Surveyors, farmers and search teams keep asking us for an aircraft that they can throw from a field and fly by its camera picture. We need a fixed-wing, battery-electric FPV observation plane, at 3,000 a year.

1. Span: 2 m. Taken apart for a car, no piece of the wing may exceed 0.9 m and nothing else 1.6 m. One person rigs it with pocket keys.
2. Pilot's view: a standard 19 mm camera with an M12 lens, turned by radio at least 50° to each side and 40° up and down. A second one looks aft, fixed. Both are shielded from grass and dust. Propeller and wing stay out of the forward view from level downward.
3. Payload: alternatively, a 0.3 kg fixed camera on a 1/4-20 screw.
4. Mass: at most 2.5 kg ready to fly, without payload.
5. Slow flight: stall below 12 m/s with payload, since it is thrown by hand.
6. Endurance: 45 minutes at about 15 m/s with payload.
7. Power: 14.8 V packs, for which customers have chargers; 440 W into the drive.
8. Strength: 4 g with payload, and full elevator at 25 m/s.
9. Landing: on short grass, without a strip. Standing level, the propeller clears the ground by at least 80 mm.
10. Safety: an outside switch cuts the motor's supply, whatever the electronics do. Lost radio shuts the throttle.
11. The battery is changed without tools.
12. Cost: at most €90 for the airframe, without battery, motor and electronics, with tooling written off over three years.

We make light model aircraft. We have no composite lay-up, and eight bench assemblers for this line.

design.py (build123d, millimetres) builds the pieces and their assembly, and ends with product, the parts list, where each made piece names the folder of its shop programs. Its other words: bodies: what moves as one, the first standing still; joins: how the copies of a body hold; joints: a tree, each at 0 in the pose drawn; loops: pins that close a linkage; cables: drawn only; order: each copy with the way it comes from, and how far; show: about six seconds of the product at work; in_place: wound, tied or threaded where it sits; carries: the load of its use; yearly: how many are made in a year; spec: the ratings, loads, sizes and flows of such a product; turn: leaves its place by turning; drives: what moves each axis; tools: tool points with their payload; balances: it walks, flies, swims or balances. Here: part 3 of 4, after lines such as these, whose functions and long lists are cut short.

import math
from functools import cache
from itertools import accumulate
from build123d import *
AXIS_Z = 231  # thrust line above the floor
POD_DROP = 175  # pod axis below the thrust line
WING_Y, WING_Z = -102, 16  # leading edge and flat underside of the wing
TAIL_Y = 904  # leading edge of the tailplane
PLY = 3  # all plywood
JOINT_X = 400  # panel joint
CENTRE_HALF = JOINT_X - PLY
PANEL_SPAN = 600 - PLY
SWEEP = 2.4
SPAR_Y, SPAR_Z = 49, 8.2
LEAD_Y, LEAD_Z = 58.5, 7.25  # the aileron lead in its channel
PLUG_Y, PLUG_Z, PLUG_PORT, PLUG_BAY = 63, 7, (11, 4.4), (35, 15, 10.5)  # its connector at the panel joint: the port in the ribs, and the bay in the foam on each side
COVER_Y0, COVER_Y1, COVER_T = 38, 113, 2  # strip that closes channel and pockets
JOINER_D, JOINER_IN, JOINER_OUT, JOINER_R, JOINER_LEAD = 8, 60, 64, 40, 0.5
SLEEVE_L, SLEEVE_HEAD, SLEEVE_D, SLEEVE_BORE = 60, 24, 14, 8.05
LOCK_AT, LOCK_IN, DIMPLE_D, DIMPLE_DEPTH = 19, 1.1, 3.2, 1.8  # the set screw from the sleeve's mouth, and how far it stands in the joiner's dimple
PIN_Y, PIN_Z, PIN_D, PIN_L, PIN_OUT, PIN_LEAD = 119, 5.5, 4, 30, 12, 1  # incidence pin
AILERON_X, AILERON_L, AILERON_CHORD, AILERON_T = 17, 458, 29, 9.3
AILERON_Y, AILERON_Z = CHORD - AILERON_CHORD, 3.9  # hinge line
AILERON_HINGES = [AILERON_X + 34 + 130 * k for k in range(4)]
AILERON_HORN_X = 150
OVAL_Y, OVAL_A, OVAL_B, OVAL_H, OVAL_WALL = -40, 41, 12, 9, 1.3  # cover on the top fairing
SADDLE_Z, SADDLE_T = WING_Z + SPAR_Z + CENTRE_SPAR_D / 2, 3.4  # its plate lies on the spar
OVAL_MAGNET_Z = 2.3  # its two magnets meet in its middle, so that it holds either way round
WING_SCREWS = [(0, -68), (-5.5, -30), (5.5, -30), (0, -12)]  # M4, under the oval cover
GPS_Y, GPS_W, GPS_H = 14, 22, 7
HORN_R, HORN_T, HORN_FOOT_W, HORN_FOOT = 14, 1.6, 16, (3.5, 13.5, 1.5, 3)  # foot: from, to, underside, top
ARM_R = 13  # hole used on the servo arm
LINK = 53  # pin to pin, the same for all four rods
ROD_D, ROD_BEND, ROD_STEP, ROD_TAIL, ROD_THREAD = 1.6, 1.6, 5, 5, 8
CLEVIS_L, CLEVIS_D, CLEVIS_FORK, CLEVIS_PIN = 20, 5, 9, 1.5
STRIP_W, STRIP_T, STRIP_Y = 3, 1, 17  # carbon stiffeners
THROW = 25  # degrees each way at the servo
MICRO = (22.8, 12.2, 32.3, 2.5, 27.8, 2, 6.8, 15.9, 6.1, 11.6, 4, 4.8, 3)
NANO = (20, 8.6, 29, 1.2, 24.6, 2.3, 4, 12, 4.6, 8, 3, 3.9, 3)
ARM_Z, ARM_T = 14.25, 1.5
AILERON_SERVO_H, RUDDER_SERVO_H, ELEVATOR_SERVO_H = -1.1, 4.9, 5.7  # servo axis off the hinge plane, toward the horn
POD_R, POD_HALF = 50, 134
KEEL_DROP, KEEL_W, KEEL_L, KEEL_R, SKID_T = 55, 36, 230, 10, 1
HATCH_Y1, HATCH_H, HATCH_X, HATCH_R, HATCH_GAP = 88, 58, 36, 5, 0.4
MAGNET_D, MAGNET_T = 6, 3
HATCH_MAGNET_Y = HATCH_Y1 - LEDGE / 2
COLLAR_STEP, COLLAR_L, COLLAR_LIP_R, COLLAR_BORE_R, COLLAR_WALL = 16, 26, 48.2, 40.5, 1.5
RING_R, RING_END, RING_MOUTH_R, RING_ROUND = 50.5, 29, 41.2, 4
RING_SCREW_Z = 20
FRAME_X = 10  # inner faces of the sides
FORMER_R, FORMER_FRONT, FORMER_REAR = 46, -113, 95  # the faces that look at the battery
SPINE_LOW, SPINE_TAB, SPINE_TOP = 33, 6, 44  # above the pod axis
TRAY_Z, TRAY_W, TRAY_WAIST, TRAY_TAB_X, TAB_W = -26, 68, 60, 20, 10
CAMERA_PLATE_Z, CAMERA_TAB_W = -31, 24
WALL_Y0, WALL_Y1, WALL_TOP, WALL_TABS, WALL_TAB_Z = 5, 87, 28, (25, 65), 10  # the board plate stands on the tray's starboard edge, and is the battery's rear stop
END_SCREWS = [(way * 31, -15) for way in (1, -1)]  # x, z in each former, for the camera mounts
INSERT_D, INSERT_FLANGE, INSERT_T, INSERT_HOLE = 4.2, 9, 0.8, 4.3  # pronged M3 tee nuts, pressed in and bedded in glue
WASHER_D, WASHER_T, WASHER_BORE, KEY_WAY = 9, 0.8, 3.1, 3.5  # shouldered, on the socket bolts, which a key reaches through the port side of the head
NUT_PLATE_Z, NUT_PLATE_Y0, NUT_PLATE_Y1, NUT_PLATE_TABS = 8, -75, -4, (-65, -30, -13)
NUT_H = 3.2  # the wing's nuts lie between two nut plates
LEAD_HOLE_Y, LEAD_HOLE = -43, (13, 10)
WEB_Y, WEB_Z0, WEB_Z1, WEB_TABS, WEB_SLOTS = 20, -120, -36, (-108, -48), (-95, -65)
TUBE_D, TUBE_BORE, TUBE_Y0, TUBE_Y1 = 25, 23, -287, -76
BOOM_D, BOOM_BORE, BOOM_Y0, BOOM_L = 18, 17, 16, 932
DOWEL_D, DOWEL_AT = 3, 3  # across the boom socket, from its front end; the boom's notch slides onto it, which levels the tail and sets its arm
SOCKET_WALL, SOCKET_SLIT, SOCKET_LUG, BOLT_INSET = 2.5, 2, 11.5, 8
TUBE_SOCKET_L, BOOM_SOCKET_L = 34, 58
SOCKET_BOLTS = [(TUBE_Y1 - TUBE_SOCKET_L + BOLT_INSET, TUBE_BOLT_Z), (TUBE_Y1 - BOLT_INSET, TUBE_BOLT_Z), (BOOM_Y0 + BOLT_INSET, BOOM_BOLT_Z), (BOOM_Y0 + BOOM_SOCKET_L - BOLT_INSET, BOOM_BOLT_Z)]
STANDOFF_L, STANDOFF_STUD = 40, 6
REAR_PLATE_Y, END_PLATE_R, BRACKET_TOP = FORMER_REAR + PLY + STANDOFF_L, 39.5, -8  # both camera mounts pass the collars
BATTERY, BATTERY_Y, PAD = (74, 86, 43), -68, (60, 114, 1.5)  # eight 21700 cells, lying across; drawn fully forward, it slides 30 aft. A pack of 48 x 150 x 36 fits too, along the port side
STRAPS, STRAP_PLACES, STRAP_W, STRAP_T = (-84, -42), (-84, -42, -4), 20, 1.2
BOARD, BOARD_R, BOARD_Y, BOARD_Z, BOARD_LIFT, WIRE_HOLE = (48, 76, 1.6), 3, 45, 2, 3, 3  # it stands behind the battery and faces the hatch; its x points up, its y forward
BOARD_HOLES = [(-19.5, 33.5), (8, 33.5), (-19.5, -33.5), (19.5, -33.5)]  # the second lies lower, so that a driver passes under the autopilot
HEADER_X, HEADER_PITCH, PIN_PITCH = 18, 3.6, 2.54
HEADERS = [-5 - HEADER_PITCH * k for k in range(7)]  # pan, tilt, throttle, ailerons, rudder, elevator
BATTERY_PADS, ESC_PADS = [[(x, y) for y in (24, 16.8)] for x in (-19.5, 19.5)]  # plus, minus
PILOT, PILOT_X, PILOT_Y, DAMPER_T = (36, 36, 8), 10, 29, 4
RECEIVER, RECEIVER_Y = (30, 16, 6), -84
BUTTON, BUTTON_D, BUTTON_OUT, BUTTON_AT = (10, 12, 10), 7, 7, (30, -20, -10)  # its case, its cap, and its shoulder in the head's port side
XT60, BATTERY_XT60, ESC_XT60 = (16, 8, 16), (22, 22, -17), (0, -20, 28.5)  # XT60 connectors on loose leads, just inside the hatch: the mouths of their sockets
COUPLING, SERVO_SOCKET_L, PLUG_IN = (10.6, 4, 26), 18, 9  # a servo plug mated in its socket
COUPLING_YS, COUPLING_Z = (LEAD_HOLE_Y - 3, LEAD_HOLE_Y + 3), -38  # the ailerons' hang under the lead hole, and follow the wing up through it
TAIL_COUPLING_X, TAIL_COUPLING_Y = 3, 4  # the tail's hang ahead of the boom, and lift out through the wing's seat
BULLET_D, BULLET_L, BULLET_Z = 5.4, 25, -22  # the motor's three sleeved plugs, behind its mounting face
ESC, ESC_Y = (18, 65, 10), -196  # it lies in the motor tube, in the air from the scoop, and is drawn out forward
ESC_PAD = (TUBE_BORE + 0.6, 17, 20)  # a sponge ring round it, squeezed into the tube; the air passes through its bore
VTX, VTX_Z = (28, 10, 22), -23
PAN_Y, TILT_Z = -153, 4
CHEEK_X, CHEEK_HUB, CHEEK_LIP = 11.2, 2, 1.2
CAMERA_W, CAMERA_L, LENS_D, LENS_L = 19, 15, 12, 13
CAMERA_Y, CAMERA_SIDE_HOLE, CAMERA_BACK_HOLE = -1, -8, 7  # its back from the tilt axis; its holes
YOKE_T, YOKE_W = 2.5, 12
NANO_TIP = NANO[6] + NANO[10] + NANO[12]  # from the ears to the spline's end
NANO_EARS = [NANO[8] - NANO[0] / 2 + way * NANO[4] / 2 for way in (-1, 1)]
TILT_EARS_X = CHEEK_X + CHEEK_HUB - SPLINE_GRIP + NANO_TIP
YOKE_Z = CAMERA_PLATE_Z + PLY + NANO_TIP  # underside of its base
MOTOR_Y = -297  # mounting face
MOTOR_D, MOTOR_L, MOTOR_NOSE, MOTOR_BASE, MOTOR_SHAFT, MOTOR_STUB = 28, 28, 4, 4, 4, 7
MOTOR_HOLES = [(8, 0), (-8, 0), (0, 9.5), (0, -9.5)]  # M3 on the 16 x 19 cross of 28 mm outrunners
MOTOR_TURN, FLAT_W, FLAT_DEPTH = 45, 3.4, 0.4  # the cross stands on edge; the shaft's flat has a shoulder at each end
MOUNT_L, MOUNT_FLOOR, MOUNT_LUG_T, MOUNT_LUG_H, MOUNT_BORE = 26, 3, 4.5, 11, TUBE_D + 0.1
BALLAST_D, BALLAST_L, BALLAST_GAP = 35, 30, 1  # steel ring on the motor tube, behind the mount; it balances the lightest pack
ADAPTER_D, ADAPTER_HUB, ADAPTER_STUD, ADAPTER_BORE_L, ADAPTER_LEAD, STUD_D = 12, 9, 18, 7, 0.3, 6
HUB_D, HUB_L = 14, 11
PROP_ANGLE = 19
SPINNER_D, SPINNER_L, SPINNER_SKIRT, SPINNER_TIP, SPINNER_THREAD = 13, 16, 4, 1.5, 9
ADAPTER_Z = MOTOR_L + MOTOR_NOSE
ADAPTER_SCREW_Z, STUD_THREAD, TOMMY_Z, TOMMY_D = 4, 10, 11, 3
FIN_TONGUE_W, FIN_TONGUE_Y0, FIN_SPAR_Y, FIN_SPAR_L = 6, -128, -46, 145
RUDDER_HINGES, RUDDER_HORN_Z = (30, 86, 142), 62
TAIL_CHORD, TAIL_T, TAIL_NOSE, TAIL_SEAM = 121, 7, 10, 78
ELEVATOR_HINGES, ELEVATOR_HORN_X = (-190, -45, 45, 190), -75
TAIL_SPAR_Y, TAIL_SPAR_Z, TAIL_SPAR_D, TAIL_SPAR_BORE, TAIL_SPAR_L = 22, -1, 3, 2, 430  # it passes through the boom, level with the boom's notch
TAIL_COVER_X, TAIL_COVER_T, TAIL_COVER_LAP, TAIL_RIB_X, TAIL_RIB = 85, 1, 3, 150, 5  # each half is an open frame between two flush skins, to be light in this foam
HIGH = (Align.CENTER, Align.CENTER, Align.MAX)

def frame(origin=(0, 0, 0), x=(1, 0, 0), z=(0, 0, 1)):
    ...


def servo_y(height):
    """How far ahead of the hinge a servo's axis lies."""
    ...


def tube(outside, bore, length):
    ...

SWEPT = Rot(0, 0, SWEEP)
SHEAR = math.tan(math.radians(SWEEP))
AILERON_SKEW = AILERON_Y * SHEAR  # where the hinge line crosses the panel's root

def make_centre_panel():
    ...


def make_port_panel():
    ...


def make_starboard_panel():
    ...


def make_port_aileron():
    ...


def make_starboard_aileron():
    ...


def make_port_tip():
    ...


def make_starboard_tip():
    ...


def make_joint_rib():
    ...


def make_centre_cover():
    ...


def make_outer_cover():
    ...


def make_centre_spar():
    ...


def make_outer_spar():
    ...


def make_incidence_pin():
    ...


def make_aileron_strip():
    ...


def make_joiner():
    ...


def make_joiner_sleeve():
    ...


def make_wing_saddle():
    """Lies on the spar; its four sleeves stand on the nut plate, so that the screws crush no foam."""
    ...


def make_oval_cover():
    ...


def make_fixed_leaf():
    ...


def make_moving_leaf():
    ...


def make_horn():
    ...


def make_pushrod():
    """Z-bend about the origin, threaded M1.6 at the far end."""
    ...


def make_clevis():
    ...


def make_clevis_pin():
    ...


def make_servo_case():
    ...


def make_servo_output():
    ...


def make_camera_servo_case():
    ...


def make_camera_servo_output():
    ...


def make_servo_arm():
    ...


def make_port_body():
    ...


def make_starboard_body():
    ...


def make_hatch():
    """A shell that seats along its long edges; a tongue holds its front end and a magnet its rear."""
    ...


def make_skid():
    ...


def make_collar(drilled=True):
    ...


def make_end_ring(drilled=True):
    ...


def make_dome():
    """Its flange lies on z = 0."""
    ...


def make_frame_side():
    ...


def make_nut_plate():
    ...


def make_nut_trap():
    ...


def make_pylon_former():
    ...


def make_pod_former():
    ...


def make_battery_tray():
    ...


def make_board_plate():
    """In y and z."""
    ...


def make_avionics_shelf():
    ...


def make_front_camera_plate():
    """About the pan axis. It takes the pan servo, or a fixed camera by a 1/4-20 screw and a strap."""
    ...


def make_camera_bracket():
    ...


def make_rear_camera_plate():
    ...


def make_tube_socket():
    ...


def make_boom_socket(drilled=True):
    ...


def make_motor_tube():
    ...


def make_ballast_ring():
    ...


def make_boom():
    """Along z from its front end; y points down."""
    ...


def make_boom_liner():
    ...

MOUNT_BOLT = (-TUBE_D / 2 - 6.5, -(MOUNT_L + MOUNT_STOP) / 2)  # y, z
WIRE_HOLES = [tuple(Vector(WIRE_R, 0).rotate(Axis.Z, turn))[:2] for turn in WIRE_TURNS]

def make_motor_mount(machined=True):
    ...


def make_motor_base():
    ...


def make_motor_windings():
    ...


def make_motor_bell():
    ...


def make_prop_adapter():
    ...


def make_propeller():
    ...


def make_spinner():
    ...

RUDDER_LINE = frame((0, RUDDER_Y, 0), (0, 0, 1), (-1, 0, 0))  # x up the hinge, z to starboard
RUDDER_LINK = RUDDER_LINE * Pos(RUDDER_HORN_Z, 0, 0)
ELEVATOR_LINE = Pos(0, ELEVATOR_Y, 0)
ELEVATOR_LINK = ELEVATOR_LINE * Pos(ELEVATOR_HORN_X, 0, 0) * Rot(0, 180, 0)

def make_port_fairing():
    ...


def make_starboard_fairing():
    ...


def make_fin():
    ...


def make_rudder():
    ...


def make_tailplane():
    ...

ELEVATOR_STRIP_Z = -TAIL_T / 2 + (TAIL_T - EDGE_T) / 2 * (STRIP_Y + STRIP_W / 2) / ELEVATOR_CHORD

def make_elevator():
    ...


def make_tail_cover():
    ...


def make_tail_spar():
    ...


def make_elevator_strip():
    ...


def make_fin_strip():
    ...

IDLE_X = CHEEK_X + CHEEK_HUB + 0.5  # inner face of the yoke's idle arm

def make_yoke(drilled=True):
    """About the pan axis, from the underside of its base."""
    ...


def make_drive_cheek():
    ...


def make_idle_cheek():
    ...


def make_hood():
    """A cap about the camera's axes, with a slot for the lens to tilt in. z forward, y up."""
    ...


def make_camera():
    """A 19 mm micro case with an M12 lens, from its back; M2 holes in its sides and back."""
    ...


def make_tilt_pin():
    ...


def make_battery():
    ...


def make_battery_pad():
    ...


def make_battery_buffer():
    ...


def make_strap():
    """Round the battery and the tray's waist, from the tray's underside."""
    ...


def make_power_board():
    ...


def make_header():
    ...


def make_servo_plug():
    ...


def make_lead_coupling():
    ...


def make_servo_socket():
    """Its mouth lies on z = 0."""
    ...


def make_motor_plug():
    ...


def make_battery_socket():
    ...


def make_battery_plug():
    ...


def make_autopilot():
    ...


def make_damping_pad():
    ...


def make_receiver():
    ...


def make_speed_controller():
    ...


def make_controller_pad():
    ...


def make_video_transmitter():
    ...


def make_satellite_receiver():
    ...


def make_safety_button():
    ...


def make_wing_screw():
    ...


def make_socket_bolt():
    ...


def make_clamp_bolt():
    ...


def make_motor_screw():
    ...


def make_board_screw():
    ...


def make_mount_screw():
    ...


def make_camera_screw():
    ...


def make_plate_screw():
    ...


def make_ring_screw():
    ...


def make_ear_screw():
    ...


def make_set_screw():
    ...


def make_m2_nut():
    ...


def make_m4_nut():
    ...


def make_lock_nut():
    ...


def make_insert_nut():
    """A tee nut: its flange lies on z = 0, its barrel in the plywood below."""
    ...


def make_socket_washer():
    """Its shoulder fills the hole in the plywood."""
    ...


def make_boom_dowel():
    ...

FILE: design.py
def make_standoff():
    with BuildPart() as part:
        with BuildSketch():
            RegularPolygon(2.75, 6, major_radius=False)
        extrude(amount=STANDOFF_L)
        Cylinder(1.5, STANDOFF_STUD, align=HIGH)
        with Locations((0, 0, STANDOFF_L)):
            Cylinder(1.5, 8, align=HIGH, mode=Mode.SUBTRACT)
    return part.part


def make_spacer():
    return tube(6, 3.2, BOARD_LIFT)


def make_magnet():
    return tube(MAGNET_D, 0, MAGNET_T)


# ---- Places ----
BODY = Pos(0, 0, AXIS_Z)
POD = BODY * Pos(0, 0, -POD_DROP)
WING = BODY * Pos(0, WING_Y, WING_Z)
TAIL = BODY * Pos(0, TAIL_Y, 0)
DRIVE = BODY * frame((0, MOTOR_Y, 0), (1, 0, 0), (0, -1, 0))
STATOR = DRIVE * Rot(0, 0, MOTOR_TURN)
ROTOR = DRIVE * Rot(0, 0, 90 + PROP_ANGLE)
SIDES = (1, -1)  # port, starboard
FLIP = {1: Pos(), -1: Rot(0, 180, 0)}  # turns a symmetric port piece over for starboard
OVER = Rot(180, 0, 0)
ALONG_X, ALONG_Y = Rot(0, 90, 0), Rot(-90, 0, 0)
SIDE_ON, FACE_ON = frame(x=(0, 1, 0), z=(1, 0, 0)), frame(z=(0, -1, 0))
PANEL = {way: WING * Pos(way * (JOINT_X + PLY), 0, 0) for way in SIDES}
JOINER = {way: PANEL[way] * Pos(0, SPAR_Y, SPAR_Z) * FLIP[way] for way in SIDES}
SLEEVE = {way: WING * frame((way * CENTRE_HALF, SPAR_Y, SPAR_Z), (0, 0, -1), (way, 0, 0)) for way in SIDES}
AILERON = {way: PANEL[way] * Rot(0, 0, way * SWEEP) * Pos(0, AILERON_Y, AILERON_Z) for way in SIDES}
POD_ENDS = [POD * frame((0, way * POD_HALF, 0), (1, 0, 0), (0, way, 0)) for way in (-1, 1)]
SADDLE = BODY * Pos(0, OVAL_Y, SADDLE_Z)
PILOT_SEAT = POD * Pos(PILOT_X, PILOT_Y, SPINE_LOW - PLY) * FLIP[-1]
WALL_X = -TRAY_W / 2
PCB = POD * frame((WALL_X + PLY + BOARD_LIFT, BOARD_Y, BOARD_Z), (0, 0, 1), (1, 0, 0))
PCB_TOP = PCB * Pos(0, 0, BOARD[2])
PAN_SERVO = POD * frame((0, PAN_Y, CAMERA_PLATE_Z + PLY), (0, -1, 0))
YOKE = POD * Pos(0, PAN_Y, YOKE_Z)
BALL = POD * Pos(0, PAN_Y, TILT_Z)
TILT_SERVO = BALL * frame((TILT_EARS_X, 0, 0), (0, -1, 0), (-1, 0, 0))
REAR_CAMERA = POD * Pos(0, REAR_PLATE_Y + PLY, 0) * Rot(0, 0, 180)
CLAMP = DRIVE * Pos(0, *MOUNT_BOLT) * ALONG_X
BULLETS = [DRIVE * Pos(*hole, BULLET_Z) for hole in WIRE_HOLES]
BATTERY_JOINT, ESC_JOINT = POD * Pos(*BATTERY_XT60) * ALONG_Y * Rot(0, 0, 180), POD * Pos(*ESC_XT60) * FACE_ON
WING_SOCKET = {way: WING * frame((way * JOINT_X, PLUG_Y, PLUG_Z), (0, 1, 0), (-way, 0, 0)) for way in SIDES}
WING_PLUG = {way: WING_SOCKET[way] * Pos(0, 0, PLUG_IN) * FLIP[-1] for way in SIDES}
COUPLINGS = [*[BODY * Pos(0, y, COUPLING_Z) for y in COUPLING_YS], *[BODY * Pos(x, TAIL_COUPLING_Y, COUPLING_Z) * Rot(0, 0, 90) for x in (-TAIL_COUPLING_X, TAIL_COUPLING_X)]]  # ailerons, rudder, elevator
MAGNETS = [*[POD * Pos(x, HATCH_MAGNET_Y, 0) * ALONG_X for x in (HATCH_X - MAGNET_T, HATCH_X)], *[SADDLE * Pos(0, 0, SADDLE_T + OVAL_MAGNET_Z - down) for down in (0, MAGNET_T)]]
INSERTS = [
    *[BODY * Pos(-FRAME_X - PLY, y, z) * ALONG_X * OVER for y, z in SOCKET_BOLTS],
    *[PCB * Pos(x, y, -BOARD_LIFT - PLY) * OVER for x, y in BOARD_HOLES],
    *[POD * Pos(x, y, z) * turn for y, turn in ((FORMER_FRONT, ALONG_Y), (FORMER_REAR, FACE_ON)) for x, z in END_SCREWS],
]
CLAMP_HALF = SOCKET_SLIT / 2 + MOUNT_LUG_T + 0.02

HINGES = [
    *[AILERON[way] * Pos(way * x, 0, 0) for way in SIDES for x in AILERON_HINGES],
    *[TAIL * RUDDER_LINE * Pos(z, 0, 0) for z in RUDDER_HINGES],
    *[TAIL * ELEVATOR_LINE * Pos(x, 0, 0) for x in ELEVATOR_HINGES],
]


def linkage(horn, height, way):
    """Where servo, arm, rod and clevis lie, from the horn's place on the hinge line."""
    ahead, shaft = servo_y(height), (way, 0, 0)
    servo, along = (-way * (ARM_Z + ROD_STEP / 2), -ahead, height), (0, ahead, HORN_R - height - ARM_R)
    return {
        "horn": horn,
        "servo": horn * frame(servo, (0, -1, 0), shaft),
        "arm": horn * frame(servo, (0, 0, 1), shaft),
        "rod": horn * frame((-way * ROD_STEP / 2, -ahead, height + ARM_R), along, shaft),
        "clevis": horn * frame((0, 0, HORN_R), along, shaft),
    }


CONTROLS = {
    "port aileron": linkage(AILERON[1] * Pos(AILERON_HORN_X, 0, 0) * FLIP[-1], AILERON_SERVO_H, -1),
    "starboard aileron": linkage(AILERON[-1] * Pos(-AILERON_HORN_X, 0, 0) * FLIP[-1], AILERON_SERVO_H, 1),
    "rudder": linkage(TAIL * RUDDER_LINK, RUDDER_SERVO_H, 1),
    "elevator": linkage(TAIL * ELEVATOR_LINK, ELEVATOR_SERVO_H, 1),
}
LINKS = list(CONTROLS.values())

if __name__ == "__main__":
    frame_side, pod_former, joint_rib, centre_cover, outer_cover = make_frame_side(), make_pod_former(), make_joint_rib(), make_centre_cover(), make_outer_cover()
    outer_spar, joiner, joiner_sleeve, incidence_pin, aileron_strip = make_outer_spar(), make_joiner(), make_joiner_sleeve(), make_incidence_pin(), make_aileron_strip()
    collar, end_ring, dome, camera, strap, magnet = make_collar(), make_end_ring(), make_dome(), make_camera(), make_strap(), make_magnet()
    fixed_leaf, moving_leaf, horn, pushrod, clevis, clevis_pin = make_fixed_leaf(), make_moving_leaf(), make_horn(), make_pushrod(), make_clevis(), make_clevis_pin()
    servo_case_, servo_output_, servo_arm, camera_servo_case, camera_servo_output = make_servo_case(), make_servo_output(), make_servo_arm(), make_camera_servo_case(), make_camera_servo_output()
    header, servo_plug, servo_socket, lead_coupling, motor_plug, spacer = make_header(), make_servo_plug(), make_servo_socket(), make_lead_coupling(), make_motor_plug(), make_spacer()
    xt60_socket, xt60_plug, nut_plate, m4_nut, set_screw = make_battery_socket(), make_battery_plug(), make_nut_plate(), make_m4_nut(), make_set_screw()
    wing_screw, socket_bolt, motor_screw, board_screw, camera_screw = make_wing_screw(), make_socket_bolt(), make_motor_screw(), make_board_screw(), make_camera_screw()
    plate_screw, ring_screw, ear_screw, m2_nut, battery_buffer = make_plate_screw(), make_ring_screw(), make_ear_screw(), make_m2_nut(), make_battery_buffer()
    tail_cover, insert_nut, socket_washer, mount_screw, standoff = make_tail_cover(), make_insert_nut(), make_socket_washer(), make_mount_screw(), make_standoff()
    assembly = Compound(children=[
        BODY * make_port_body(),  # Port body-1
        BODY * make_starboard_body(),  # Starboard body-1
        POD * make_hatch(),  # Hatch-1
        POD * Pos(0, 0, -KEEL_DROP - SKID_T) * make_skid(),  # Skid-1
        *[end * collar for end in POD_ENDS],  # Collar
        *[end * Pos(0, 0, COLLAR_L) * dome for end in POD_ENDS],  # Dome
        *[end * end_ring for end in POD_ENDS],  # End ring
        *[end * Rot(0, 0, turn) * Pos(RING_R - 0.05, 0, RING_SCREW_Z) * ALONG_X * ring_screw for end in POD_ENDS for turn in (0, 180)],  # Ring screw
        *[BODY * Pos(x, 0, 0) * SIDE_ON * frame_side for x in (FRAME_X, -FRAME_X - PLY)],  # Frame side
        *[BODY * Pos(0, 0, z) * nut_plate for z in (NUT_PLATE_Z, NUT_PLATE_Z - NUT_H - PLY)],  # Nut plate
        BODY * Pos(0, 0, NUT_PLATE_Z - PLY) * make_nut_trap(),  # Nut trap-1
        *[BODY * Pos(x, y, NUT_PLATE_Z) * Rot(180, 0, 30) * m4_nut for x, y in WING_SCREWS],  # Wing nut
        BODY * Pos(0, WEB_Y + PLY, 0) * FACE_ON * make_pylon_former(),  # Pylon former-1
        *[POD * Pos(0, y, 0) * FACE_ON * pod_former for y in (FORMER_FRONT, FORMER_REAR + PLY)],  # Pod former
        POD * Pos(0, 0, TRAY_Z) * make_battery_tray(),  # Battery tray-1
        POD * Pos(WALL_X, 0, 0) * SIDE_ON * make_board_plate(),  # Board plate-1
        POD * Pos(0, 0, SPINE_LOW - PLY) * make_avionics_shelf(),  # Avionics shelf-1
        *[place * insert_nut for place in INSERTS],  # Insert nut
        BODY * Pos(0, TUBE_Y1 - TUBE_SOCKET_L / 2, 0) * make_tube_socket(),  # Tube socket-1
        BODY * Pos(0, BOOM_Y0 + BOOM_SOCKET_L / 2, 0) * make_boom_socket(),  # Boom socket-1
        BODY * Pos(-FRAME_X - PLY, BOOM_Y0 + DOWEL_AT, 0) * ALONG_X * make_boom_dowel(),  # Boom dowel-1
        *[BODY * Pos(FRAME_X + PLY + WASHER_T, y, z) * ALONG_X * socket_bolt for y, z in SOCKET_BOLTS],  # Socket bolt
        *[BODY * Pos(FRAME_X + PLY, y, z) * ALONG_X * socket_washer for y, z in SOCKET_BOLTS],  # Socket washer
        BODY * Pos(0, TUBE_Y0, 0) * ALONG_Y * make_motor_tube(),  # Motor tube-1
        BODY * Pos(0, MOTOR_Y + MOUNT_L + BALLAST_GAP, 0) * ALONG_Y * make_ballast_ring(),  # Ballast ring-1
        BODY * Pos(0, BOOM_Y0, 0) * ALONG_Y * make_boom(),  # Boom-1
        BODY * Pos(0, BOOM_Y0 + DOWEL_AT + DOWEL_D, 0) * ALONG_Y * make_boom_liner(),  # Boom liner-1
        *[place * motor_plug for place in BULLETS],  # Motor plug
        DRIVE * make_motor_mount(),  # Motor mount-1
        CLAMP * Pos(0, 0, CLAMP_HALF) * make_clamp_bolt(),  # Clamp bolt-1
        CLAMP * Pos(0, 0, -CLAMP_HALF) * OVER * make_lock_nut(),  # Clamp nut-1
        STATOR * make_motor_base(),  # Motor base-1
        STATOR * make_motor_windings(),  # Motor windings-1
        ROTOR * make_motor_bell(),  # Motor bell-1
        *[STATOR * Pos(x, y, -MOUNT_FLOOR) * OVER * motor_screw for x, y in MOTOR_HOLES],  # Motor screw
        ROTOR * Pos(0, 0, ADAPTER_Z) * make_prop_adapter(),  # Prop adapter-1
        ROTOR * Pos(0, 0, ADAPTER_Z + ADAPTER_HUB + HUB_L / 2) * make_propeller(),  # Propeller-1
        ROTOR * Pos(0, 0, ADAPTER_Z + ADAPTER_HUB + HUB_L) * make_spinner(),  # Spinner-1
        *[place * set_screw for place in (*[SLEEVE[way] * Pos(JOINER_D / 2 + 4 - LOCK_IN, 0, -LOCK_AT) * ALONG_X for way in SIDES], ROTOR * Pos(MOTOR_SHAFT / 2 + 3.6, 0, ADAPTER_Z + ADAPTER_SCREW_Z) * ALONG_X)],  # Set screw
        WING * make_centre_panel(),  # Centre panel-1
        WING * Pos(SLEEVE_HEAD - CENTRE_HALF, SPAR_Y, SPAR_Z) * ALONG_X * make_centre_spar(),  # Centre spar-1
        *[SLEEVE[way] * joiner_sleeve for way in SIDES],  # Joiner sleeve
        *[WING * Pos(0, 0, COVER_T / 2) * FLIP[way] * Pos(0, 0, -COVER_T / 2) * centre_cover for way in SIDES],  # Centre cover
        *[WING * Pos(x, 0, 0) * SIDE_ON * joint_rib for x in (CENTRE_HALF, -JOINT_X, JOINT_X, -JOINT_X - PLY)],  # Joint rib
        *[WING * Pos(0, PIN_Y, PIN_Z) * FLIP[way] * Pos(CENTRE_HALF + PIN_OUT - PIN_L, 0, 0) * ALONG_X * incidence_pin for way in SIDES],  # Incidence pin
        SADDLE * make_wing_saddle(),  # Wing saddle-1
        *[BODY * Pos(x, y, SADDLE_Z + SADDLE_T) * wing_screw for x, y in WING_SCREWS],  # Wing screw
        SADDLE * Pos(0, 0, SADDLE_T) * make_oval_cover(),  # Oval cover-1
        *[place * magnet for place in MAGNETS],  # Magnet
        PANEL[1] * make_port_panel(),  # Port panel-1
        PANEL[-1] * make_starboard_panel(),  # Starboard panel-1
        PANEL[1] * Pos(PANEL_SPAN, PANEL_SPAN * SHEAR, 0) * make_port_tip(),  # Port tip-1
        PANEL[-1] * Pos(-PANEL_SPAN, PANEL_SPAN * SHEAR, 0) * make_starboard_tip(),  # Starboard tip-1
        *[JOINER[way] * SWEPT * Pos(1, 0, 0) * ALONG_X * outer_spar for way in SIDES],  # Outer spar
        *[JOINER[way] * joiner for way in SIDES],  # Joiner
        *[PANEL[way] * Pos(0, 0, COVER_T / 2) * FLIP[way] * SWEPT * Pos(0, 0, -COVER_T / 2) * outer_cover for way in SIDES],  # Outer cover
        AILERON[1] * make_port_aileron(),  # Port aileron-1
        AILERON[-1] * make_starboard_aileron(),  # Starboard aileron-1
        *[AILERON[way] * Pos(way * (AILERON_X + AILERON_SKEW + AILERON_L / 2), STRIP_Y, -AILERON_Z) * aileron_strip for way in SIDES],  # Aileron strip
        TAIL * make_port_fairing(),  # Port fairing-1
        TAIL * make_starboard_fairing(),  # Starboard fairing-1
        TAIL * make_fin(),  # Fin-1
        TAIL * frame((STRIP_W / 2, FIN_SPAR_Y - STRIP_T / 2, (BOOM_D + FIN_SPAR_L + 1) / 2), (0, 0, 1), (0, 1, 0)) * make_fin_strip(),  # Fin strip-1
        TAIL * RUDDER_LINE * make_rudder(),  # Rudder-1
        TAIL * make_tailplane(),  # Tailplane-1
        TAIL * Pos(-TAIL_SPAR_L / 2, TAIL_SPAR_Y, TAIL_SPAR_Z) * ALONG_X * make_tail_spar(),  # Tail spar-1
        *[TAIL * Pos(0, 0, up * (TAIL_T - TAIL_COVER_T) / 2) * FLIP[way] * Pos(0, 0, -TAIL_COVER_T / 2) * tail_cover for up in (1, -1) for way in SIDES],  # Tail cover
        TAIL * ELEVATOR_LINE * make_elevator(),  # Elevator-1
        TAIL * ELEVATOR_LINE * Pos(0, STRIP_Y, ELEVATOR_STRIP_Z) * make_elevator_strip(),  # Elevator strip-1
        *[place * fixed_leaf for place in HINGES],  # Fixed leaf
        *[place * moving_leaf for place in HINGES],  # Moving leaf
        *[link["servo"] * servo_case_ for link in LINKS],  # Servo case
        *[link["servo"] * servo_output_ for link in LINKS],  # Servo output
        *[link["arm"] * servo_arm for link in LINKS],  # Servo arm
        *[link["rod"] * pushrod for link in LINKS],  # Pushrod
        *[link["clevis"] * clevis for link in LINKS],  # Clevis
        *[link["clevis"] * Pos(0, 0, -CLEVIS_D / 2) * clevis_pin for link in LINKS],  # Clevis pin
        *[link["horn"] * horn for link in LINKS],  # Horn
        POD * Pos(0, PAN_Y, CAMERA_PLATE_Z) * make_front_camera_plate(),  # Front camera plate-1
        POD * Pos(0, FORMER_FRONT - PLY, 0) * FACE_ON * make_camera_bracket(),  # Camera bracket-1
        *[POD * Pos(x, FORMER_REAR + PLY, z) * ALONG_Y * standoff for x, z in END_SCREWS],  # Standoff
        *[POD * Pos(x, y, z) * turn * mount_screw for y, turn in ((FORMER_FRONT - 2 * PLY, FACE_ON), (REAR_PLATE_Y + PLY, ALONG_Y)) for x, z in END_SCREWS],  # Mount screw
        *[place * camera_servo_case for place in (PAN_SERVO, TILT_SERVO)],  # Camera servo case
        *[place * camera_servo_output for place in (PAN_SERVO, TILT_SERVO)],  # Camera servo output
        *[PAN_SERVO * Pos(x, 0, NANO[3]) * ear_screw for x in NANO_EARS],  # Ear screw
        *[place * Pos(x, 0, 0) * Rot(0, 0, 30) * m2_nut for place in (PAN_SERVO * Pos(0, 0, -PLY - 1.6), TILT_SERVO * Pos(0, 0, NANO[3] + YOKE_T)) for x in NANO_EARS],  # Ear nut
        YOKE * make_yoke(),  # Yoke-1
        BALL * FACE_ON * make_hood(),  # Hood-1
        BALL * frame(x=(0, 0, -1), z=(1, 0, 0)) * make_drive_cheek(),  # Drive cheek-1
        BALL * frame(x=(0, 0, 1), z=(-1, 0, 0)) * make_idle_cheek(),  # Idle cheek-1
        BALL * Pos(-IDLE_X - YOKE_T, 0, 0) * ALONG_X * make_tilt_pin(),  # Tilt pin-1
        *[place * camera for place in (BALL * Pos(0, CAMERA_Y, 0), REAR_CAMERA)],  # Camera
        *[place * camera_screw for place in (*[BALL * FLIP[way] * Pos(CHEEK_X, CAMERA_Y + CAMERA_SIDE_HOLE, 0) * ALONG_X for way in SIDES], YOKE * Pos(0, 0, 1.6))],  # Camera screw
        POD * Pos(0, REAR_PLATE_Y + PLY, 0) * FACE_ON * make_rear_camera_plate(),  # Rear camera plate-1
        *[place * plate_screw for place in (*[POD * Pos(0, REAR_PLATE_Y, way * CAMERA_BACK_HOLE) * FACE_ON for way in SIDES], *[TILT_SERVO * OVER * Pos(x, 0, 0) for x in NANO_EARS])],  # Plate screw
        POD * Pos(0, REAR_PLATE_Y - VTX[1] / 2, VTX_Z) * make_video_transmitter(),  # Video transmitter-1
        POD * Pos(0, (FORMER_FRONT + WALL_Y0) / 2, TRAY_Z + PLY) * make_battery_pad(),  # Battery pad-1
        *[POD * Pos(x, FORMER_FRONT, z) * ALONG_Y * battery_buffer for x, z in END_SCREWS],  # Battery buffer
        POD * Pos(0, BATTERY_Y, TRAY_Z + PLY + PAD[2]) * make_battery(),  # Battery-1
        *[POD * Pos(0, y, TRAY_Z) * strap for y in STRAPS],  # Strap
        BATTERY_JOINT * xt60_socket,  # Battery socket-1
        BATTERY_JOINT * xt60_plug,  # Battery plug-1
        ESC_JOINT * xt60_socket,  # Controller socket-1
        ESC_JOINT * xt60_plug,  # Controller plug-1
        PCB * make_power_board(),  # Power board-1
        *[PCB * Pos(x, y, -BOARD_LIFT) * spacer for x, y in BOARD_HOLES],  # Spacer
        *[PCB_TOP * Pos(x, y, 0) * board_screw for x, y in BOARD_HOLES],  # Board screw
        *[PCB_TOP * Pos(HEADER_X, y, 0) * header for y in HEADERS],  # Header
        *[place * servo_plug for place in (*[PCB_TOP * Pos(HEADER_X, y, 2.5) for y in HEADERS], *WING_PLUG.values())],  # Servo plug
        *[place * servo_socket for place in WING_SOCKET.values()],  # Servo socket
        *[place * lead_coupling for place in COUPLINGS],  # Lead coupling
        PILOT_SEAT * make_damping_pad(),  # Damping pad-1
        PILOT_SEAT * Pos(0, 0, DAMPER_T) * make_autopilot(),  # Autopilot-1
        POD * Pos(0, RECEIVER_Y, SPINE_LOW - RECEIVER[2]) * make_receiver(),  # Receiver-1
        BODY * Pos(*BUTTON_AT) * ALONG_X * make_safety_button(),  # Safety button-1
        BODY * Pos(0, ESC_Y, 0) * make_speed_controller(),  # Speed controller-1
        BODY * Pos(0, ESC_Y - ESC_PAD[2] / 2, 0) * ALONG_Y * make_controller_pad(),  # Controller pad-1
        BODY * Pos(0, GPS_Y, WING_Z) * make_satellite_receiver(),  # Satellite receiver-1
    ])  # fmt: skip


# ---- The product ----
def at(place, *point):
    return [round(v, 3) for v in (place * Pos(*point)).position]


def toward(place, *way):
    return [round(v, 5) for v in ((place * Pos(*way)).position - place.position).normalized()]


def copies(name, *numbers):
    return [f"{name}-{n}" for n in numbers]


def made(name, material, finish, **more):
    return {name: {"folder": name.lower().replace(" ", "_"), "material": material, "finish": finish, **more}}


def bought(name, material, finish, grams, **more):
    return {"bought": name, "material": material, "finish": finish, "grams": grams, **more}


def thread(male, d, pitch, start, end):
    return {"male": male, "d": d, "pitch": pitch, "from": list(start), "to": list(end)}


def put(names, way=None, travel=60):
    step = {"put": [names] if isinstance(names, str) else list(names)}
    return {**step, "from": list(way), "travel": travel} if way else step


def group(name, *steps):
    return {"group": name, "steps": list(steps)}


def cable(d, cores, *corners):
    """A lead through corners (place, x, y, z[, body]): its cores lie in a ring, bend at over three diameters, and fan out to their terminals."""
    points = [Vector(at(*c[:4])) for c in corners]
    bodies = [c[4] if len(c) > 4 else "frame" for c in corners]
    ways = [(b - a).normalized() for a, b in zip(points, points[1:])]
    ring = d / 2 / math.sin(math.pi / len(cores)) if len(cores) > 1 else 0
    side = Plane((0, 0, 0), z_dir=ways[0]).x_dir * ring
    stations = [(bodies[0], points[0], ways[0], side * FAN)]
    for body, point, before, after in zip(bodies[1:], points[1:], ways, ways[1:]):
        angle = before.get_angle(after)
        reach = max((3.3 * d + ring) * math.tan(math.radians(angle) / 2), 2)
        stations.append((body, point - before * reach, before, side))
        side = side.rotate(Axis((0, 0, 0), before.cross(after)), angle)
        stations.append((body, point + after * reach, after, side))
    stations.append((bodies[-1], points[-1], ways[-1], side * FAN))
    return [
        {"d": d, "finish": finish, "through": [[body, [round(v, 2) for v in point + side.rotate(Axis((0, 0, 0), way), 360 * k / len(cores))], [round(v, 3) for v in way]] for body, point, way, side in stations]}
        for k, finish in enumerate(cores)
    ]


GREY, BLACK = "#6c6e71 plastic", "black plastic"
PORT, STARBOARD, AFT, FORE, UP, DOWN = (1, 0, 0), (-1, 0, 0), (0, 1, 0), (0, -1, 0), (0, 0, 1), (0, 0, -1)
SERVO, CAMERA_SERVO, MOTOR = "micro servo 9 g, nylon gears, 5 V, 0.18 N m, 15 mm arm", "hobby servo sub-micro 5 g, 0.1 N m", "brushless outrunner motor 2836, 880 KV, 14.8 V 30 A, shaft 4"
SURFACES = ["Port aileron-1", "Starboard aileron-1", "Rudder-1", "Elevator-1"]
CARRIERS = ["Port panel-1", "Starboard panel-1", "Fin-1", "Tailplane-1"]
STIFFENERS = [["Aileron strip-1"], ["Aileron strip-2"], [], ["Elevator strip-1"]]
LEAVES = [(1, 2, 3, 4), (5, 6, 7, 8), (9, 10, 11), (12, 13, 14, 15)]
EACH = list(zip((1, 2, 3, 4), CONTROLS, LINKS, SURFACES, CARRIERS, STIFFENERS, LEAVES))


def control_steps(n):
    """Servo, linkage and surface go onto the panel that carries them."""
    _, name, link, surface, _, stiffener, leaves = EACH[n - 1]
    aft = AFT if n > 2 else toward(link["horn"], *AFT)
    return [
        put([f"Servo case-{n}", f"Servo output-{n}", f"Servo arm-{n}"], toward(link["horn"], *UP), 40),
        {"put": [f"Pushrod-{n}"], "in_place": "threaded"},  # its Z-bend is hooked through the arm and swung into line
        put(f"Clevis-{n}", toward(link["clevis"], 1, 0, 0), 90),  # turned to set neutral; once pinned it can't turn
        *[put([f"Fixed leaf-{k}", f"Moving leaf-{k}"], AFT, 50) for k in leaves],
        group(name, put(surface), put(f"Horn-{n}", toward(link["horn"], *UP), 20), *[put(s, DOWN, 20) for s in stiffener]),
        put(f"@{name}", aft, 60),
        put(f"Clevis pin-{n}", toward(link["clevis"], *UP), 10),
    ]


def panel_steps(n, way, side):
    outboard = toward(JOINER[way] * SWEPT, 1, 0, 0)
    return [
        group(f"{side} spar", put(f"Outer spar-{n}"), put(f"Joiner-{n}", [-v for v in outboard], 100)),
        group(
            f"{side} wing",
            put(f"{side.capitalize()} panel-1"),
            put(f"@{side} spar", DOWN, 30),
            put(f"Joint rib-{n + 2}", (-way, 0, 0), 80),
            put(f"{side.capitalize()} tip-1", (way, 0, 0), 30),
            *control_steps(n),
            put(f"Outer cover-{n}", DOWN, 20),
        ),
        put(f"Servo plug-{n + 7}", (way, 0, 0), 30),  # drawn out of the outer panel on its slack, and plugged in by hand before the panel goes home
        put(f"@{side} wing", (way, 0, 0), 90),
        put(f"Set screw-{n}", DOWN, 20),
    ]


FAN = 2.3
SERVO_LEAD = (1.1, ["brown plastic", "red plastic", "orange plastic"])  # ground, 5 V, pulse
MODULE_LEAD = (0.8, [BLACK, "red plastic", "yellow plastic"])  # ground, 5 V, signal
POWER_LEADS = [(1, "red rubber"), (-1, "black rubber")]  # 14 AWG
POLE = 3.6  # half the pitch of an XT60; plus lies on its square side, minus on its chamfered side
PILOT_FRONT, PILOT_BACK, PILOT_Z = PILOT_Y - PILOT[1] / 2, PILOT_Y + PILOT[1] / 2, SPINE_LOW - PLY - DAMPER_T - PILOT[2] + 3
DUCT_FRONT = -52  # the speed controller's leads come down here


def header_lead(k, x):
    """From a plug on the board up between the spines."""
    plug = (PCB_TOP, HEADER_X, HEADERS[k], 16.5)
    return [plug, (POD, x, BOARD_Y - HEADERS[k], BOARD_Z + HEADER_X), (POD, x, BOARD_Y - HEADERS[k], 36 + 3 * (k > 1))]


def slack(x, y, top, low):
    """A loop that lies in the pylon, up, down and up again."""
    return [(BODY, x, y - 10 * across, z) for across, z in ((0, 39 - POD_DROP), (0, top), (1, top), (1, low), (2, low))]


def tube_lead(x):
    """From the pod up the pylon, and along the motor tube to the speed controller."""
    return [(BODY, x, DUCT_FRONT, -34), (BODY, x, TUBE_Y1 + 10, -4), (BODY, x, ESC_Y + ESC[1] / 2, 1)]


def power_leads(k, way, finish):
    """From the battery to its plug, from its socket to the board, from the board to the controller's plug, and from its socket to the controller."""
    x, low, inward, across = BATTERY_XT60[0] + POLE * way, BATTERY_XT60[2], -2 - 6 * k, 60 - 8 * k
    back, pad_in, pad_out = BATTERY_Y + BATTERY[1] / 2, BATTERY_PADS[k], ESC_PADS[k]
    return [
        *cable(3.2, [finish], (POD, x, back, -12), (POD, x, back + 10, -12), (POD, x, 2, low), (BATTERY_JOINT, -POLE * way, 0, -XT60[2] / 2)),
        *cable(3.2, [finish], (BATTERY_JOINT, -POLE * way, 0, XT60[2]), (POD, x, across, low), (POD, inward, across, -17 + 7 * k), (POD, inward, BOARD_Y - pad_in[1], BOARD_Z + pad_in[0]), (PCB, *pad_in, 0)),
        *cable(3.2, [finish], (PCB, *pad_out, 0), (PCB_TOP, *pad_out, 11 + 4 * k), (POD, -15 + 4 * k, 4 + 2 * k, 27.5 - 2 * k), (ESC_JOINT, -POLE * way, 0, -15), (ESC_JOINT, -POLE * way, 0, -XT60[2] / 2)),
        *cable(3.2, [finish], (ESC_JOINT, -POLE * way, 0, XT60[2]), (POD, -POLE * way, DUCT_FRONT, ESC_XT60[2]), *tube_lead(-POLE * way)),
    ]


def phase_wires(k, finish):
    """From the speed controller to a plug, and from there to the motor."""
    x, front, plug = 5.5 * (1 - k), ESC_Y - ESC[1] / 2, BULLETS[k]
    return [
        *cable(3, [finish], (BODY, x, front, 1), (BODY, x, front - 5, 1), (plug, 0, 0, -BULLET_L - 5), (plug, 0, 0, -BULLET_L)),
        *cable(3, [finish], (plug, 0, 0, 0), (DRIVE, *WIRE_HOLES[k], MOTOR_BASE + 0.5)),
    ]

def aileron_leads(n, way):
    """With 100 of slack in the pylon, so that the wing lifts off, and 90 in the outer panel, so that the plug comes out to the hand."""
    coupling, loop_x = COUPLINGS[n - 1], 8.2 - 3.8 * (n - 1)
    servo, swept = LINKS[n - 1]["servo"], PANEL[way] * Rot(0, 0, way * SWEEP)
    turn_x = way * (AILERON_HORN_X - ARM_Z - ROD_STEP / 2 - MICRO[7] + 5)
    loop = [(swept, way * x, y, 6) for x, y in ((22, 82), (72, 82), (72, 70), (28, 70), (28, LEAD_Y - 0.5))]
    return [
        *cable(*SERVO_LEAD, *header_lead(2 + n, loop_x), *slack(loop_x, 14, -45, -92), (BODY, loop_x, -8, -56), (coupling, 0, 0, -12 - 4 * n), (coupling, 0, 0, 0)),
        *cable(*SERVO_LEAD, (coupling, 0, 0, COUPLING[2]), (coupling, 0, 0, COUPLING[2] + 5), (BODY, 2.5 * way, LEAD_HOLE_Y, 1), (BODY, 2.5 * way, LEAD_HOLE_Y, WING_Z + LEAD_Z - 1), (WING, 30 * way, LEAD_Y, LEAD_Z),
               (WING, way * (CENTRE_HALF - PLUG_BAY[0]), LEAD_Y, LEAD_Z), (WING_SOCKET[way], 0, 0, SERVO_SOCKET_L + 7), (WING_SOCKET[way], 0, 0, SERVO_SOCKET_L)),
        *cable(*SERVO_LEAD, (WING_PLUG[way], 0, 0, 14), (WING_PLUG[way], 0, 0, 28), *loop, (swept, turn_x, LEAD_Y - 0.5, LEAD_Z - 1), (servo, MICRO[8], 0, 5 - MICRO[7])),
    ]


def tail_leads(n, loop_x, x, *rest):
    """With 100 of slack, so that the coupling lifts out; once it is parted, the boom draws off with its leads."""
    coupling = COUPLINGS[n - 1]
    return [
        *cable(*SERVO_LEAD, *header_lead(2 + n, loop_x), *slack(loop_x, 17, -52, -99), (BODY, loop_x, -3, -54), (coupling, 0, 0, -6), (coupling, 0, 0, 0)),
        *cable(*SERVO_LEAD, (coupling, 0, 0, COUPLING[2]), (coupling, 0, 0, 4.5 - COUPLING_Z), (BODY, x, BOOM_Y0 + 20, 4.5), *rest),
    ]


product = {
    "name": "2 m FPV observation plane",
    "yearly": 3000,
    "pieces": {
        **{k: v for name in ("Port body", "Starboard body", "Hatch", "Centre panel", "Port panel", "Starboard panel", "Port tip", "Starboard tip", "Port aileron", "Starboard aileron", "Centre cover", "Outer cover",
                             "Port fairing", "Starboard fairing", "Fin", "Rudder", "Tailplane", "Tail cover", "Elevator") for k, v in made(name, "foam", GREY).items()},
        **{k: v for name in ("Frame side", "Nut plate", "Nut trap", "Pylon former", "Battery tray", "Board plate", "Avionics shelf") for k, v in made(name, "plywood", "birch").items()},
        **made("Joint rib", "plywood", "dark grey paint"),
        **made("Pod former", "plywood", "black paint"),
        **made("Front camera plate", "plywood", "black paint"),
        **made("Camera bracket", "plywood", "black paint"),
        **made("Rear camera plate", "plywood", "black paint"),
        **made("Damping pad", "foam", BLACK),
        **made("Skid", "ABS", GREY),
        **made("Collar", "ABS", GREY),
        **made("End ring", "ABS", "#55575a plastic"),
        **made("Oval cover", "ABS", GREY),
        **made("Dome", "PETG", "clear"),
        **made("Yoke", "ABS", BLACK),
        **made("Hood", "ABS", BLACK),
        **made("Drive cheek", "ABS", BLACK),
        **made("Idle cheek", "ABS", BLACK),
        **made("Tube socket", "PA6-GF30", BLACK),
        **made("Boom socket", "PA6-GF30", BLACK),
        **made("Motor mount", "PA6-GF30", BLACK),
        **made("Wing saddle", "PA6-GF30", BLACK),
        **made("Propeller", "PA6-GF30", BLACK),
        **made("Horn", "ABS", GREY),
        **made("Joiner", "aluminium 6061-T6", "aluminium"),
        **made("Joiner sleeve", "aluminium 6061-T6", "aluminium", threads=[thread(False, 3, 0.5, (SLEEVE_BORE / 2, 0, -LOCK_AT), (SLEEVE_D / 2, 0, -LOCK_AT))]),
        **made("Prop adapter", "aluminium 6061-T6", "aluminium", threads=[thread(True, STUD_D, 1, (0, 0, ADAPTER_HUB + ADAPTER_STUD - STUD_THREAD), (0, 0, ADAPTER_HUB + ADAPTER_STUD))]),
        **made("Spinner", "aluminium 6061-T6", "aluminium", threads=[thread(False, STUD_D, 1, (0, 0, 0), (0, 0, SPINNER_THREAD))]),
        **made("Pushrod", "stainless steel 304", "stainless steel", threads=[thread(True, ROD_D, 0.35, (LINK - CLEVIS_L - 2, 0, ROD_STEP / 2), (LINK - CLEVIS_L + ROD_THREAD, 0, ROD_STEP / 2))]),
        **made("Ballast ring", "mild steel", "zinc steel"),
        **made("Power board", "FR4", "green"),
        "Motor tube": bought("carbon fibre tube 25 x 23, 211 long", "carbon fibre", BLACK, 25),
        "Boom": bought("carbon fibre tube 18 x 17, roll-wrapped, 932 long, notched and drilled", "carbon fibre", BLACK, 40),
        "Boom liner": bought("carbon fibre tube 17 x 16, roll-wrapped, 400 long", "carbon fibre", BLACK, 15),
        "Centre spar": bought("carbon fibre tube 12 x 10, 746 long", "carbon fibre", BLACK, 40),
        "Outer spar": bought("carbon fibre tube 10 x 8, 550 long", "carbon fibre", BLACK, 23),
        "Incidence pin": bought("carbon fibre rod 4, 30 long, chamfered", "carbon fibre", BLACK, 0.6),
        "Tail spar": bought("carbon fibre tube 3 x 2, 430 long", "carbon fibre", BLACK, 2.6),
        "Aileron strip": bought("carbon fibre strip 3 x 1, 440 long", "carbon fibre", BLACK, 2),
        "Elevator strip": bought("carbon fibre strip 3 x 1, 430 long", "carbon fibre", BLACK, 2),
        "Fin strip": bought("carbon fibre strip 3 x 1, 145 long", "carbon fibre", BLACK, 0.7),
        "Motor base": bought(MOTOR, "aluminium 7075", "black anodised", 10, threads=[thread(False, 3, 0.5, (x, y, 0), (x, y, MOTOR_BASE)) for x, y in MOTOR_HOLES]),
        "Motor windings": bought(MOTOR, "copper on silicon steel", "copper", 36),
        "Motor bell": bought(MOTOR, "aluminium and steel", "#d0342c paint", 34),
        "Servo case": bought(SERVO, "ABS", BLACK, 8.8),
        "Servo output": bought(SERVO, "pom", "white plastic", 0.2),
        "Servo arm": bought(SERVO, "pom", BLACK, 0.4),
        "Camera servo case": bought(CAMERA_SERVO, "pa6, glass-filled", BLACK, 4.6),
        "Camera servo output": bought(CAMERA_SERVO, "brass", "brass", 0.4, threads=[thread(False, 2, 0.4, (0, 0, NANO_TIP - 4), (0, 0, NANO_TIP))]),
        "Fixed leaf": bought("nylon pin hinge 15 x 16", "pa6", GREY, 0.25),
        "Moving leaf": bought("nylon pin hinge 15 x 16", "pa6", GREY, 0.2),
        "Clevis": bought("nylon clevis M1.6, pin 1.5", "pa6", GREY, 0.3, threads=[thread(False, ROD_D, 0.35, (-CLEVIS_L, 0, 0), (ROD_THREAD + 1.5 - CLEVIS_L, 0, 0))]),
        "Camera": bought("FPV camera module 19 mm, 5 V 0.6 W, M12 lens", "ABS", BLACK, 9, threads=[
            *[thread(False, 2, 0.4, (way * CAMERA_W / 2, CAMERA_SIDE_HOLE, 0), (way * (CAMERA_W / 2 - 3.5), CAMERA_SIDE_HOLE, 0)) for way in SIDES],
            *[thread(False, 2, 0.4, (0, 0, way * CAMERA_BACK_HOLE), (0, -4, way * CAMERA_BACK_HOLE)) for way in SIDES]]),
        "Battery": bought("lithium-ion battery pack 4S2P of 21700 cells, 14.8 V 8400 mAh 90 A, with balance lead", "lithium-ion cells", "blue plastic", 580),
        "Battery pad": bought("non-slip foam rubber pad 60 x 114 x 1.5, self-adhesive", "foam rubber", BLACK, 4),
        "Battery buffer": bought("rubber bumper pad 14 x 14 x 2, self-adhesive", "rubber", BLACK, 0.4),
        "Controller pad": bought("foam rubber tube 24 x 17, 20 long", "foam rubber", BLACK, 0.6),
        "Strap": bought("hook-and-loop battery strap 20 x 300", "fabric", BLACK, 3, flexible=True),
        **{f"{end} socket": bought("XT60 connector, male, 60 A", "pa6", "yellow plastic", 3.5) for end in ("Battery", "Controller")},
        **{f"{end} plug": bought("XT60 connector, female, 60 A", "pa6", "yellow plastic", 3.5) for end in ("Battery", "Controller")},
        "Speed controller": bought("brushless speed controller 40 A, 2S to 4S, slim, without BEC, with heat sink and low-voltage cut-off", "FR4 and aluminium", "red plastic", 34),
        "Autopilot": bought("autopilot module 36 x 36 with gyros, barometer and OSD, 5 V 1 W", "FR4", BLACK, 14),
        "Receiver": bought("radio control receiver 2.4 GHz, 8 channels, 5 V 0.3 W", "ABS", BLACK, 5),
        "Satellite receiver": bought("GPS receiver module 22 x 22, 5 V 0.2 W", "ceramic", "white plastic", 8),
        "Video transmitter": bought("video transmitter 5.8 GHz 200 mW with heat sink and dipole, 5 V 1.5 W", "aluminium", "black anodised", 12),
        "Safety button": bought("latching push button switch, 30 V 0.1 A", "ABS", BLACK, 2),
        "Header": bought("pin header 1 x 3, 2.54 mm, 3 A", "brass in pa6", BLACK, 0.2),
        "Servo plug": bought("servo plug connector 3-pin, keyed, 3 A", "pa6", BLACK, 0.4),
        "Servo socket": bought("servo socket connector 3-pin, keyed, 3 A", "pa6", BLACK, 0.6),
        "Lead coupling": bought("servo lead connector 3-pin, keyed plug and socket, 3 A", "pa6", BLACK, 1),
        "Motor plug": bought("bullet connector 3.5 mm, 40 A, plug and socket in heat-shrink sleeves", "brass", BLACK, 1.5),
        "Clevis pin": bought("knurled steel pin 1.5 x 5", "steel", "stainless steel", 0.07),
        "Insert nut": bought("tee nut M3 x 3.6, four prongs, steel", "mild steel", "zinc steel", 0.6, threads=[thread(False, 3, 0.5, (0, 0, 0.2 - PLY), (0, 0, INSERT_T))]),
        "Socket washer": bought("shoulder washer M3, flange 9 x 0.8, shoulder 4.2 x 2.5, zinc steel", "mild steel", "zinc steel", 0.5),
        "Standoff": bought("male-female hexagon standoff M3 x 40 + 6, 5.5 across flats, aluminium", "aluminium", "black anodised", 2.8,
                           threads=[thread(True, 3, 0.5, (0, 0, 0), (0, 0, -STANDOFF_STUD)), thread(False, 3, 0.5, (0, 0, STANDOFF_L - 8), (0, 0, STANDOFF_L))]),
        "Spacer": bought("nylon spacer 6 x 3.2 x 3", "pa6", "white plastic", 0.1),
        **{name: {"bought": size} for name, size in {  # machine screws without a lock nut go in with a threadlocker that spares plastics
            "Wing screw": "ISO7380 M4x30", "Wing nut": "ISO4032 M4", "Socket bolt": "ISO4762 M3x30", "Clamp bolt": "ISO4762 M3x16", "Clamp nut": "ISO10511 M3", "Mount screw": "ISO7380 M3x6",
            "Motor screw": "ISO7045 M3x6", "Board screw": "ISO7045 M3x10", "Camera screw": "ISO7045 M2x4", "Plate screw": "ISO7045 M2x6", "Set screw": "ISO4026 M3x4",
            "Boom dowel": "ISO2338 3x26", "Ring screw": "TAPPING 2.2x6.5", "Ear screw": "ISO7045 M2x8", "Ear nut": "ISO4032 M2", "Tilt pin": "ISO2338 2x5", "Magnet": "MAGNET 6x3"}.items()},
    },
    "bodies": {
        "frame": [],  # hatch, oval cover, outer panels and battery come off by hand or key, and have no joint
        "propeller": ["Motor bell-1", "Prop adapter-1", "Set screw-3", "Propeller-1", "Spinner-1"],
        **{f"{name} arm": [f"Servo output-{n}", f"Servo arm-{n}"] for n, name, *_ in EACH},
        **{f"{name} rod": [f"Pushrod-{n}", f"Clevis-{n}", f"Clevis pin-{n}"] for n, name, *_ in EACH},
        **{name: [surface, f"Horn-{n}", *stiffener, *copies("Moving leaf", *leaves)] for n, name, _, surface, _, stiffener, leaves in EACH},
        "yoke": ["Camera servo output-1", "Yoke-1", "Hood-1", "Camera screw-3", "Camera servo case-2", "Plate screw-3", "Plate screw-4", "Ear nut-3", "Ear nut-4", "Tilt pin-1"],
        "camera": ["Camera servo output-2", "Drive cheek-1", "Idle cheek-1", "Camera-1", "Camera screw-1", "Camera screw-2"],
    },
    "joins": [
        *[[first, other, "glue"] for first, others in {
            "Frame side-1": ["Nut plate-1", "Nut plate-2", "Nut trap-1", "Pylon former-1", "Pod former-1", "Pod former-2", "Avionics shelf-1", "Port body-1"],
            "Frame side-2": ["Nut plate-1", "Nut plate-2", "Nut trap-1", "Pylon former-1", "Pod former-1", "Pod former-2", "Avionics shelf-1", "Starboard body-1", *copies("Insert nut", 1, 2, 3, 4)],
            "Nut plate-1": ["Nut trap-1", *copies("Wing nut", 1, 2, 3, 4)],
            "Pod former-1": ["Battery tray-1", "Port body-1", "Starboard body-1", "Insert nut-9", "Insert nut-10"],
            "Pod former-2": ["Battery tray-1", "Board plate-1", "Port body-1", "Starboard body-1", "Insert nut-11", "Insert nut-12"],
            "Battery tray-1": ["Port body-1", "Starboard body-1"],
            "Board plate-1": ["Battery tray-1", *copies("Insert nut", 5, 6, 7, 8), *copies("Spacer", 1, 2, 3, 4)],
            "Boom socket-1": ["Boom dowel-1"],
            "Camera bracket-1": ["Front camera plate-1"],
            "Speed controller-1": ["Controller pad-1"],
            "Motor tube-1": ["Ballast ring-1"],
            "Port body-1": ["Starboard body-1", "Collar-1", "Collar-2", "Skid-1", "Magnet-1", "Safety button-1"],
            "Starboard body-1": ["Collar-1", "Collar-2", "Skid-1"],
            "Hatch-1": ["Magnet-2"],
            "Yoke-1": ["Tilt pin-1", "Hood-1", "Ear nut-3", "Ear nut-4"],
            "Oval cover-1": ["Magnet-3"],
            "Wing saddle-1": ["Magnet-4"],
            "Centre panel-1": ["Centre spar-1", "Wing saddle-1", *[c for name in ("Centre cover", "Joint rib", "Incidence pin") for c in copies(name, 1, 2)]],
            "Centre spar-1": ["Joiner sleeve-1", "Joiner sleeve-2", "Wing saddle-1"],
            "Joint rib-1": ["Servo socket-1"],
            "Joint rib-2": ["Servo socket-2"],
            "Port panel-1": ["Outer spar-1", "Outer cover-1", "Joint rib-3", "Port tip-1"],
            "Starboard panel-1": ["Outer spar-2", "Outer cover-2", "Joint rib-4", "Starboard tip-1"],
            "Outer spar-1": ["Joiner-1"],
            "Outer spar-2": ["Joiner-2"],
            "Boom-1": ["Boom liner-1", "Tail spar-1", "Tailplane-1", "Port fairing-1", "Starboard fairing-1"],
            "Port fairing-1": ["Starboard fairing-1"],
            "Fin-1": ["Port fairing-1", "Starboard fairing-1", "Fin strip-1"],
            "Tailplane-1": ["Tail spar-1", "Port fairing-1", "Starboard fairing-1", *copies("Tail cover", 1, 2, 3, 4)],
        }.items() for other in others],
        *[[base, unit, "glue"] for base, unit in (  # double-sided tape, which peels off
            ("Avionics shelf-1", "Damping pad-1"), ("Damping pad-1", "Autopilot-1"), ("Frame side-1", "Receiver-1"), ("Frame side-2", "Receiver-1"),
            ("Battery tray-1", "Battery pad-1"), *[("Pod former-1", buffer) for buffer in copies("Battery buffer", 1, 2)], ("Rear camera plate-1", "Video transmitter-1"), ("Centre panel-1", "Satellite receiver-1"))],
        *[[carrier, other, "glue"] for n, _, _, _, carrier, _, leaves in EACH for other in (f"Servo case-{n}", *copies("Fixed leaf", *leaves))],
        *[[surface, other, "glue"] for n, _, _, surface, _, stiffener, leaves in EACH for other in (f"Horn-{n}", *stiffener, *copies("Moving leaf", *leaves))],
        *[[f"Clevis-{n}", f"Clevis pin-{n}", "press"] for n, *_ in EACH],
        *[[f"Header-{n}", other, how] for n in range(1, 8) for other, how in (("Power board-1", "solder"), (f"Servo plug-{n}", "press"))],  # the plugs hold by their spring contacts
        ["Tube socket-1", "Motor tube-1", "clamp"],
        ["Boom socket-1", "Boom-1", "clamp"],
        ["Motor mount-1", "Motor tube-1", "clamp"],
        ["Motor tube-1", "Controller pad-1", "press"],
        ["Magnet-1", "Magnet-2", "magnet"],
        ["Magnet-3", "Magnet-4", "magnet"],
        ["Camera servo output-1", "Yoke-1", "press"],  # pushed onto the spline, and screwed down
        ["Camera servo output-2", "Drive cheek-1", "press"],  # pushed onto the spline, and kept there by the yoke's idle arm
        *[[f"{end} socket-1", f"{end} plug-1", "press"] for end in ("Battery", "Controller")],  # held by their spring contacts
        *[[f"Servo socket-{n}", f"Servo plug-{n + 7}", "press"] for n in (1, 2)],  # likewise
        *[[f"Strap-{n}", other, "tie"] for n in (1, 2) for other in ("Battery-1", "Battery tray-1")],  # drawn tight, and closed by hook and loop
    ],
    "joints": [
        {"name": "propeller", "type": "hinge", "on": "frame", "moves": "propeller", "at": at(DRIVE, 0, 0, MOTOR_L / 2), "axis": FORE},
        *[joint for _, name, link, *_ in EACH for axis in [toward(link["horn"], 1, 0, 0)] for joint in (
            {"name": f"{name} servo", "type": "hinge", "on": "frame", "moves": f"{name} arm", "at": at(link["servo"], 0, 0, MICRO[6] + MICRO[10] - 1), "axis": axis, "range": [-THROW, THROW]},
            {"name": f"{name} rod", "type": "hinge", "on": f"{name} arm", "moves": f"{name} rod", "at": at(link["rod"], 0, 0, 0), "axis": axis},
            {"name": name, "type": "hinge", "on": "frame", "moves": name, "at": at(link["horn"], 0, 0, 0), "axis": axis},
        )],
        {"name": "pan", "type": "hinge", "on": "frame", "moves": "yoke", "at": at(PAN_SERVO, 0, 0, NANO_TIP - 4), "axis": UP, "range": [-60, 60]},
        {"name": "tilt", "type": "hinge", "on": "yoke", "moves": "camera", "at": at(TILT_SERVO, 0, 0, NANO_TIP - 4), "axis": PORT, "range": [-45, 45]},
    ],
    "loops": [{"between": [f"{name} rod", name], "at": at(link["clevis"], 0, 0, 0), "axis": toward(link["horn"], 1, 0, 0)} for _, name, link, *_ in EACH],
    "drives": [
        {"joint": "propeller", "by": ["Motor base-1", "Motor bell-1"], "rated": 0.25, "peak": 0.32, "speed": 57000},  # 880 rpm/V is 0.011 N m/A; 9,500 rpm under load
        *[{"joint": f"{name} servo", "by": [f"Servo case-{n}", f"Servo output-{n}"], "rated": 0.06, "peak": 0.18, "speed": 600} for n, name, *_ in EACH],
        *[{"joint": name, "by": [f"Camera servo case-{n}", f"Camera servo output-{n}"], "rated": 0.03, "peak": 0.1, "speed": 500} for n, name in ((1, "pan"), (2, "tilt"))],
    ],
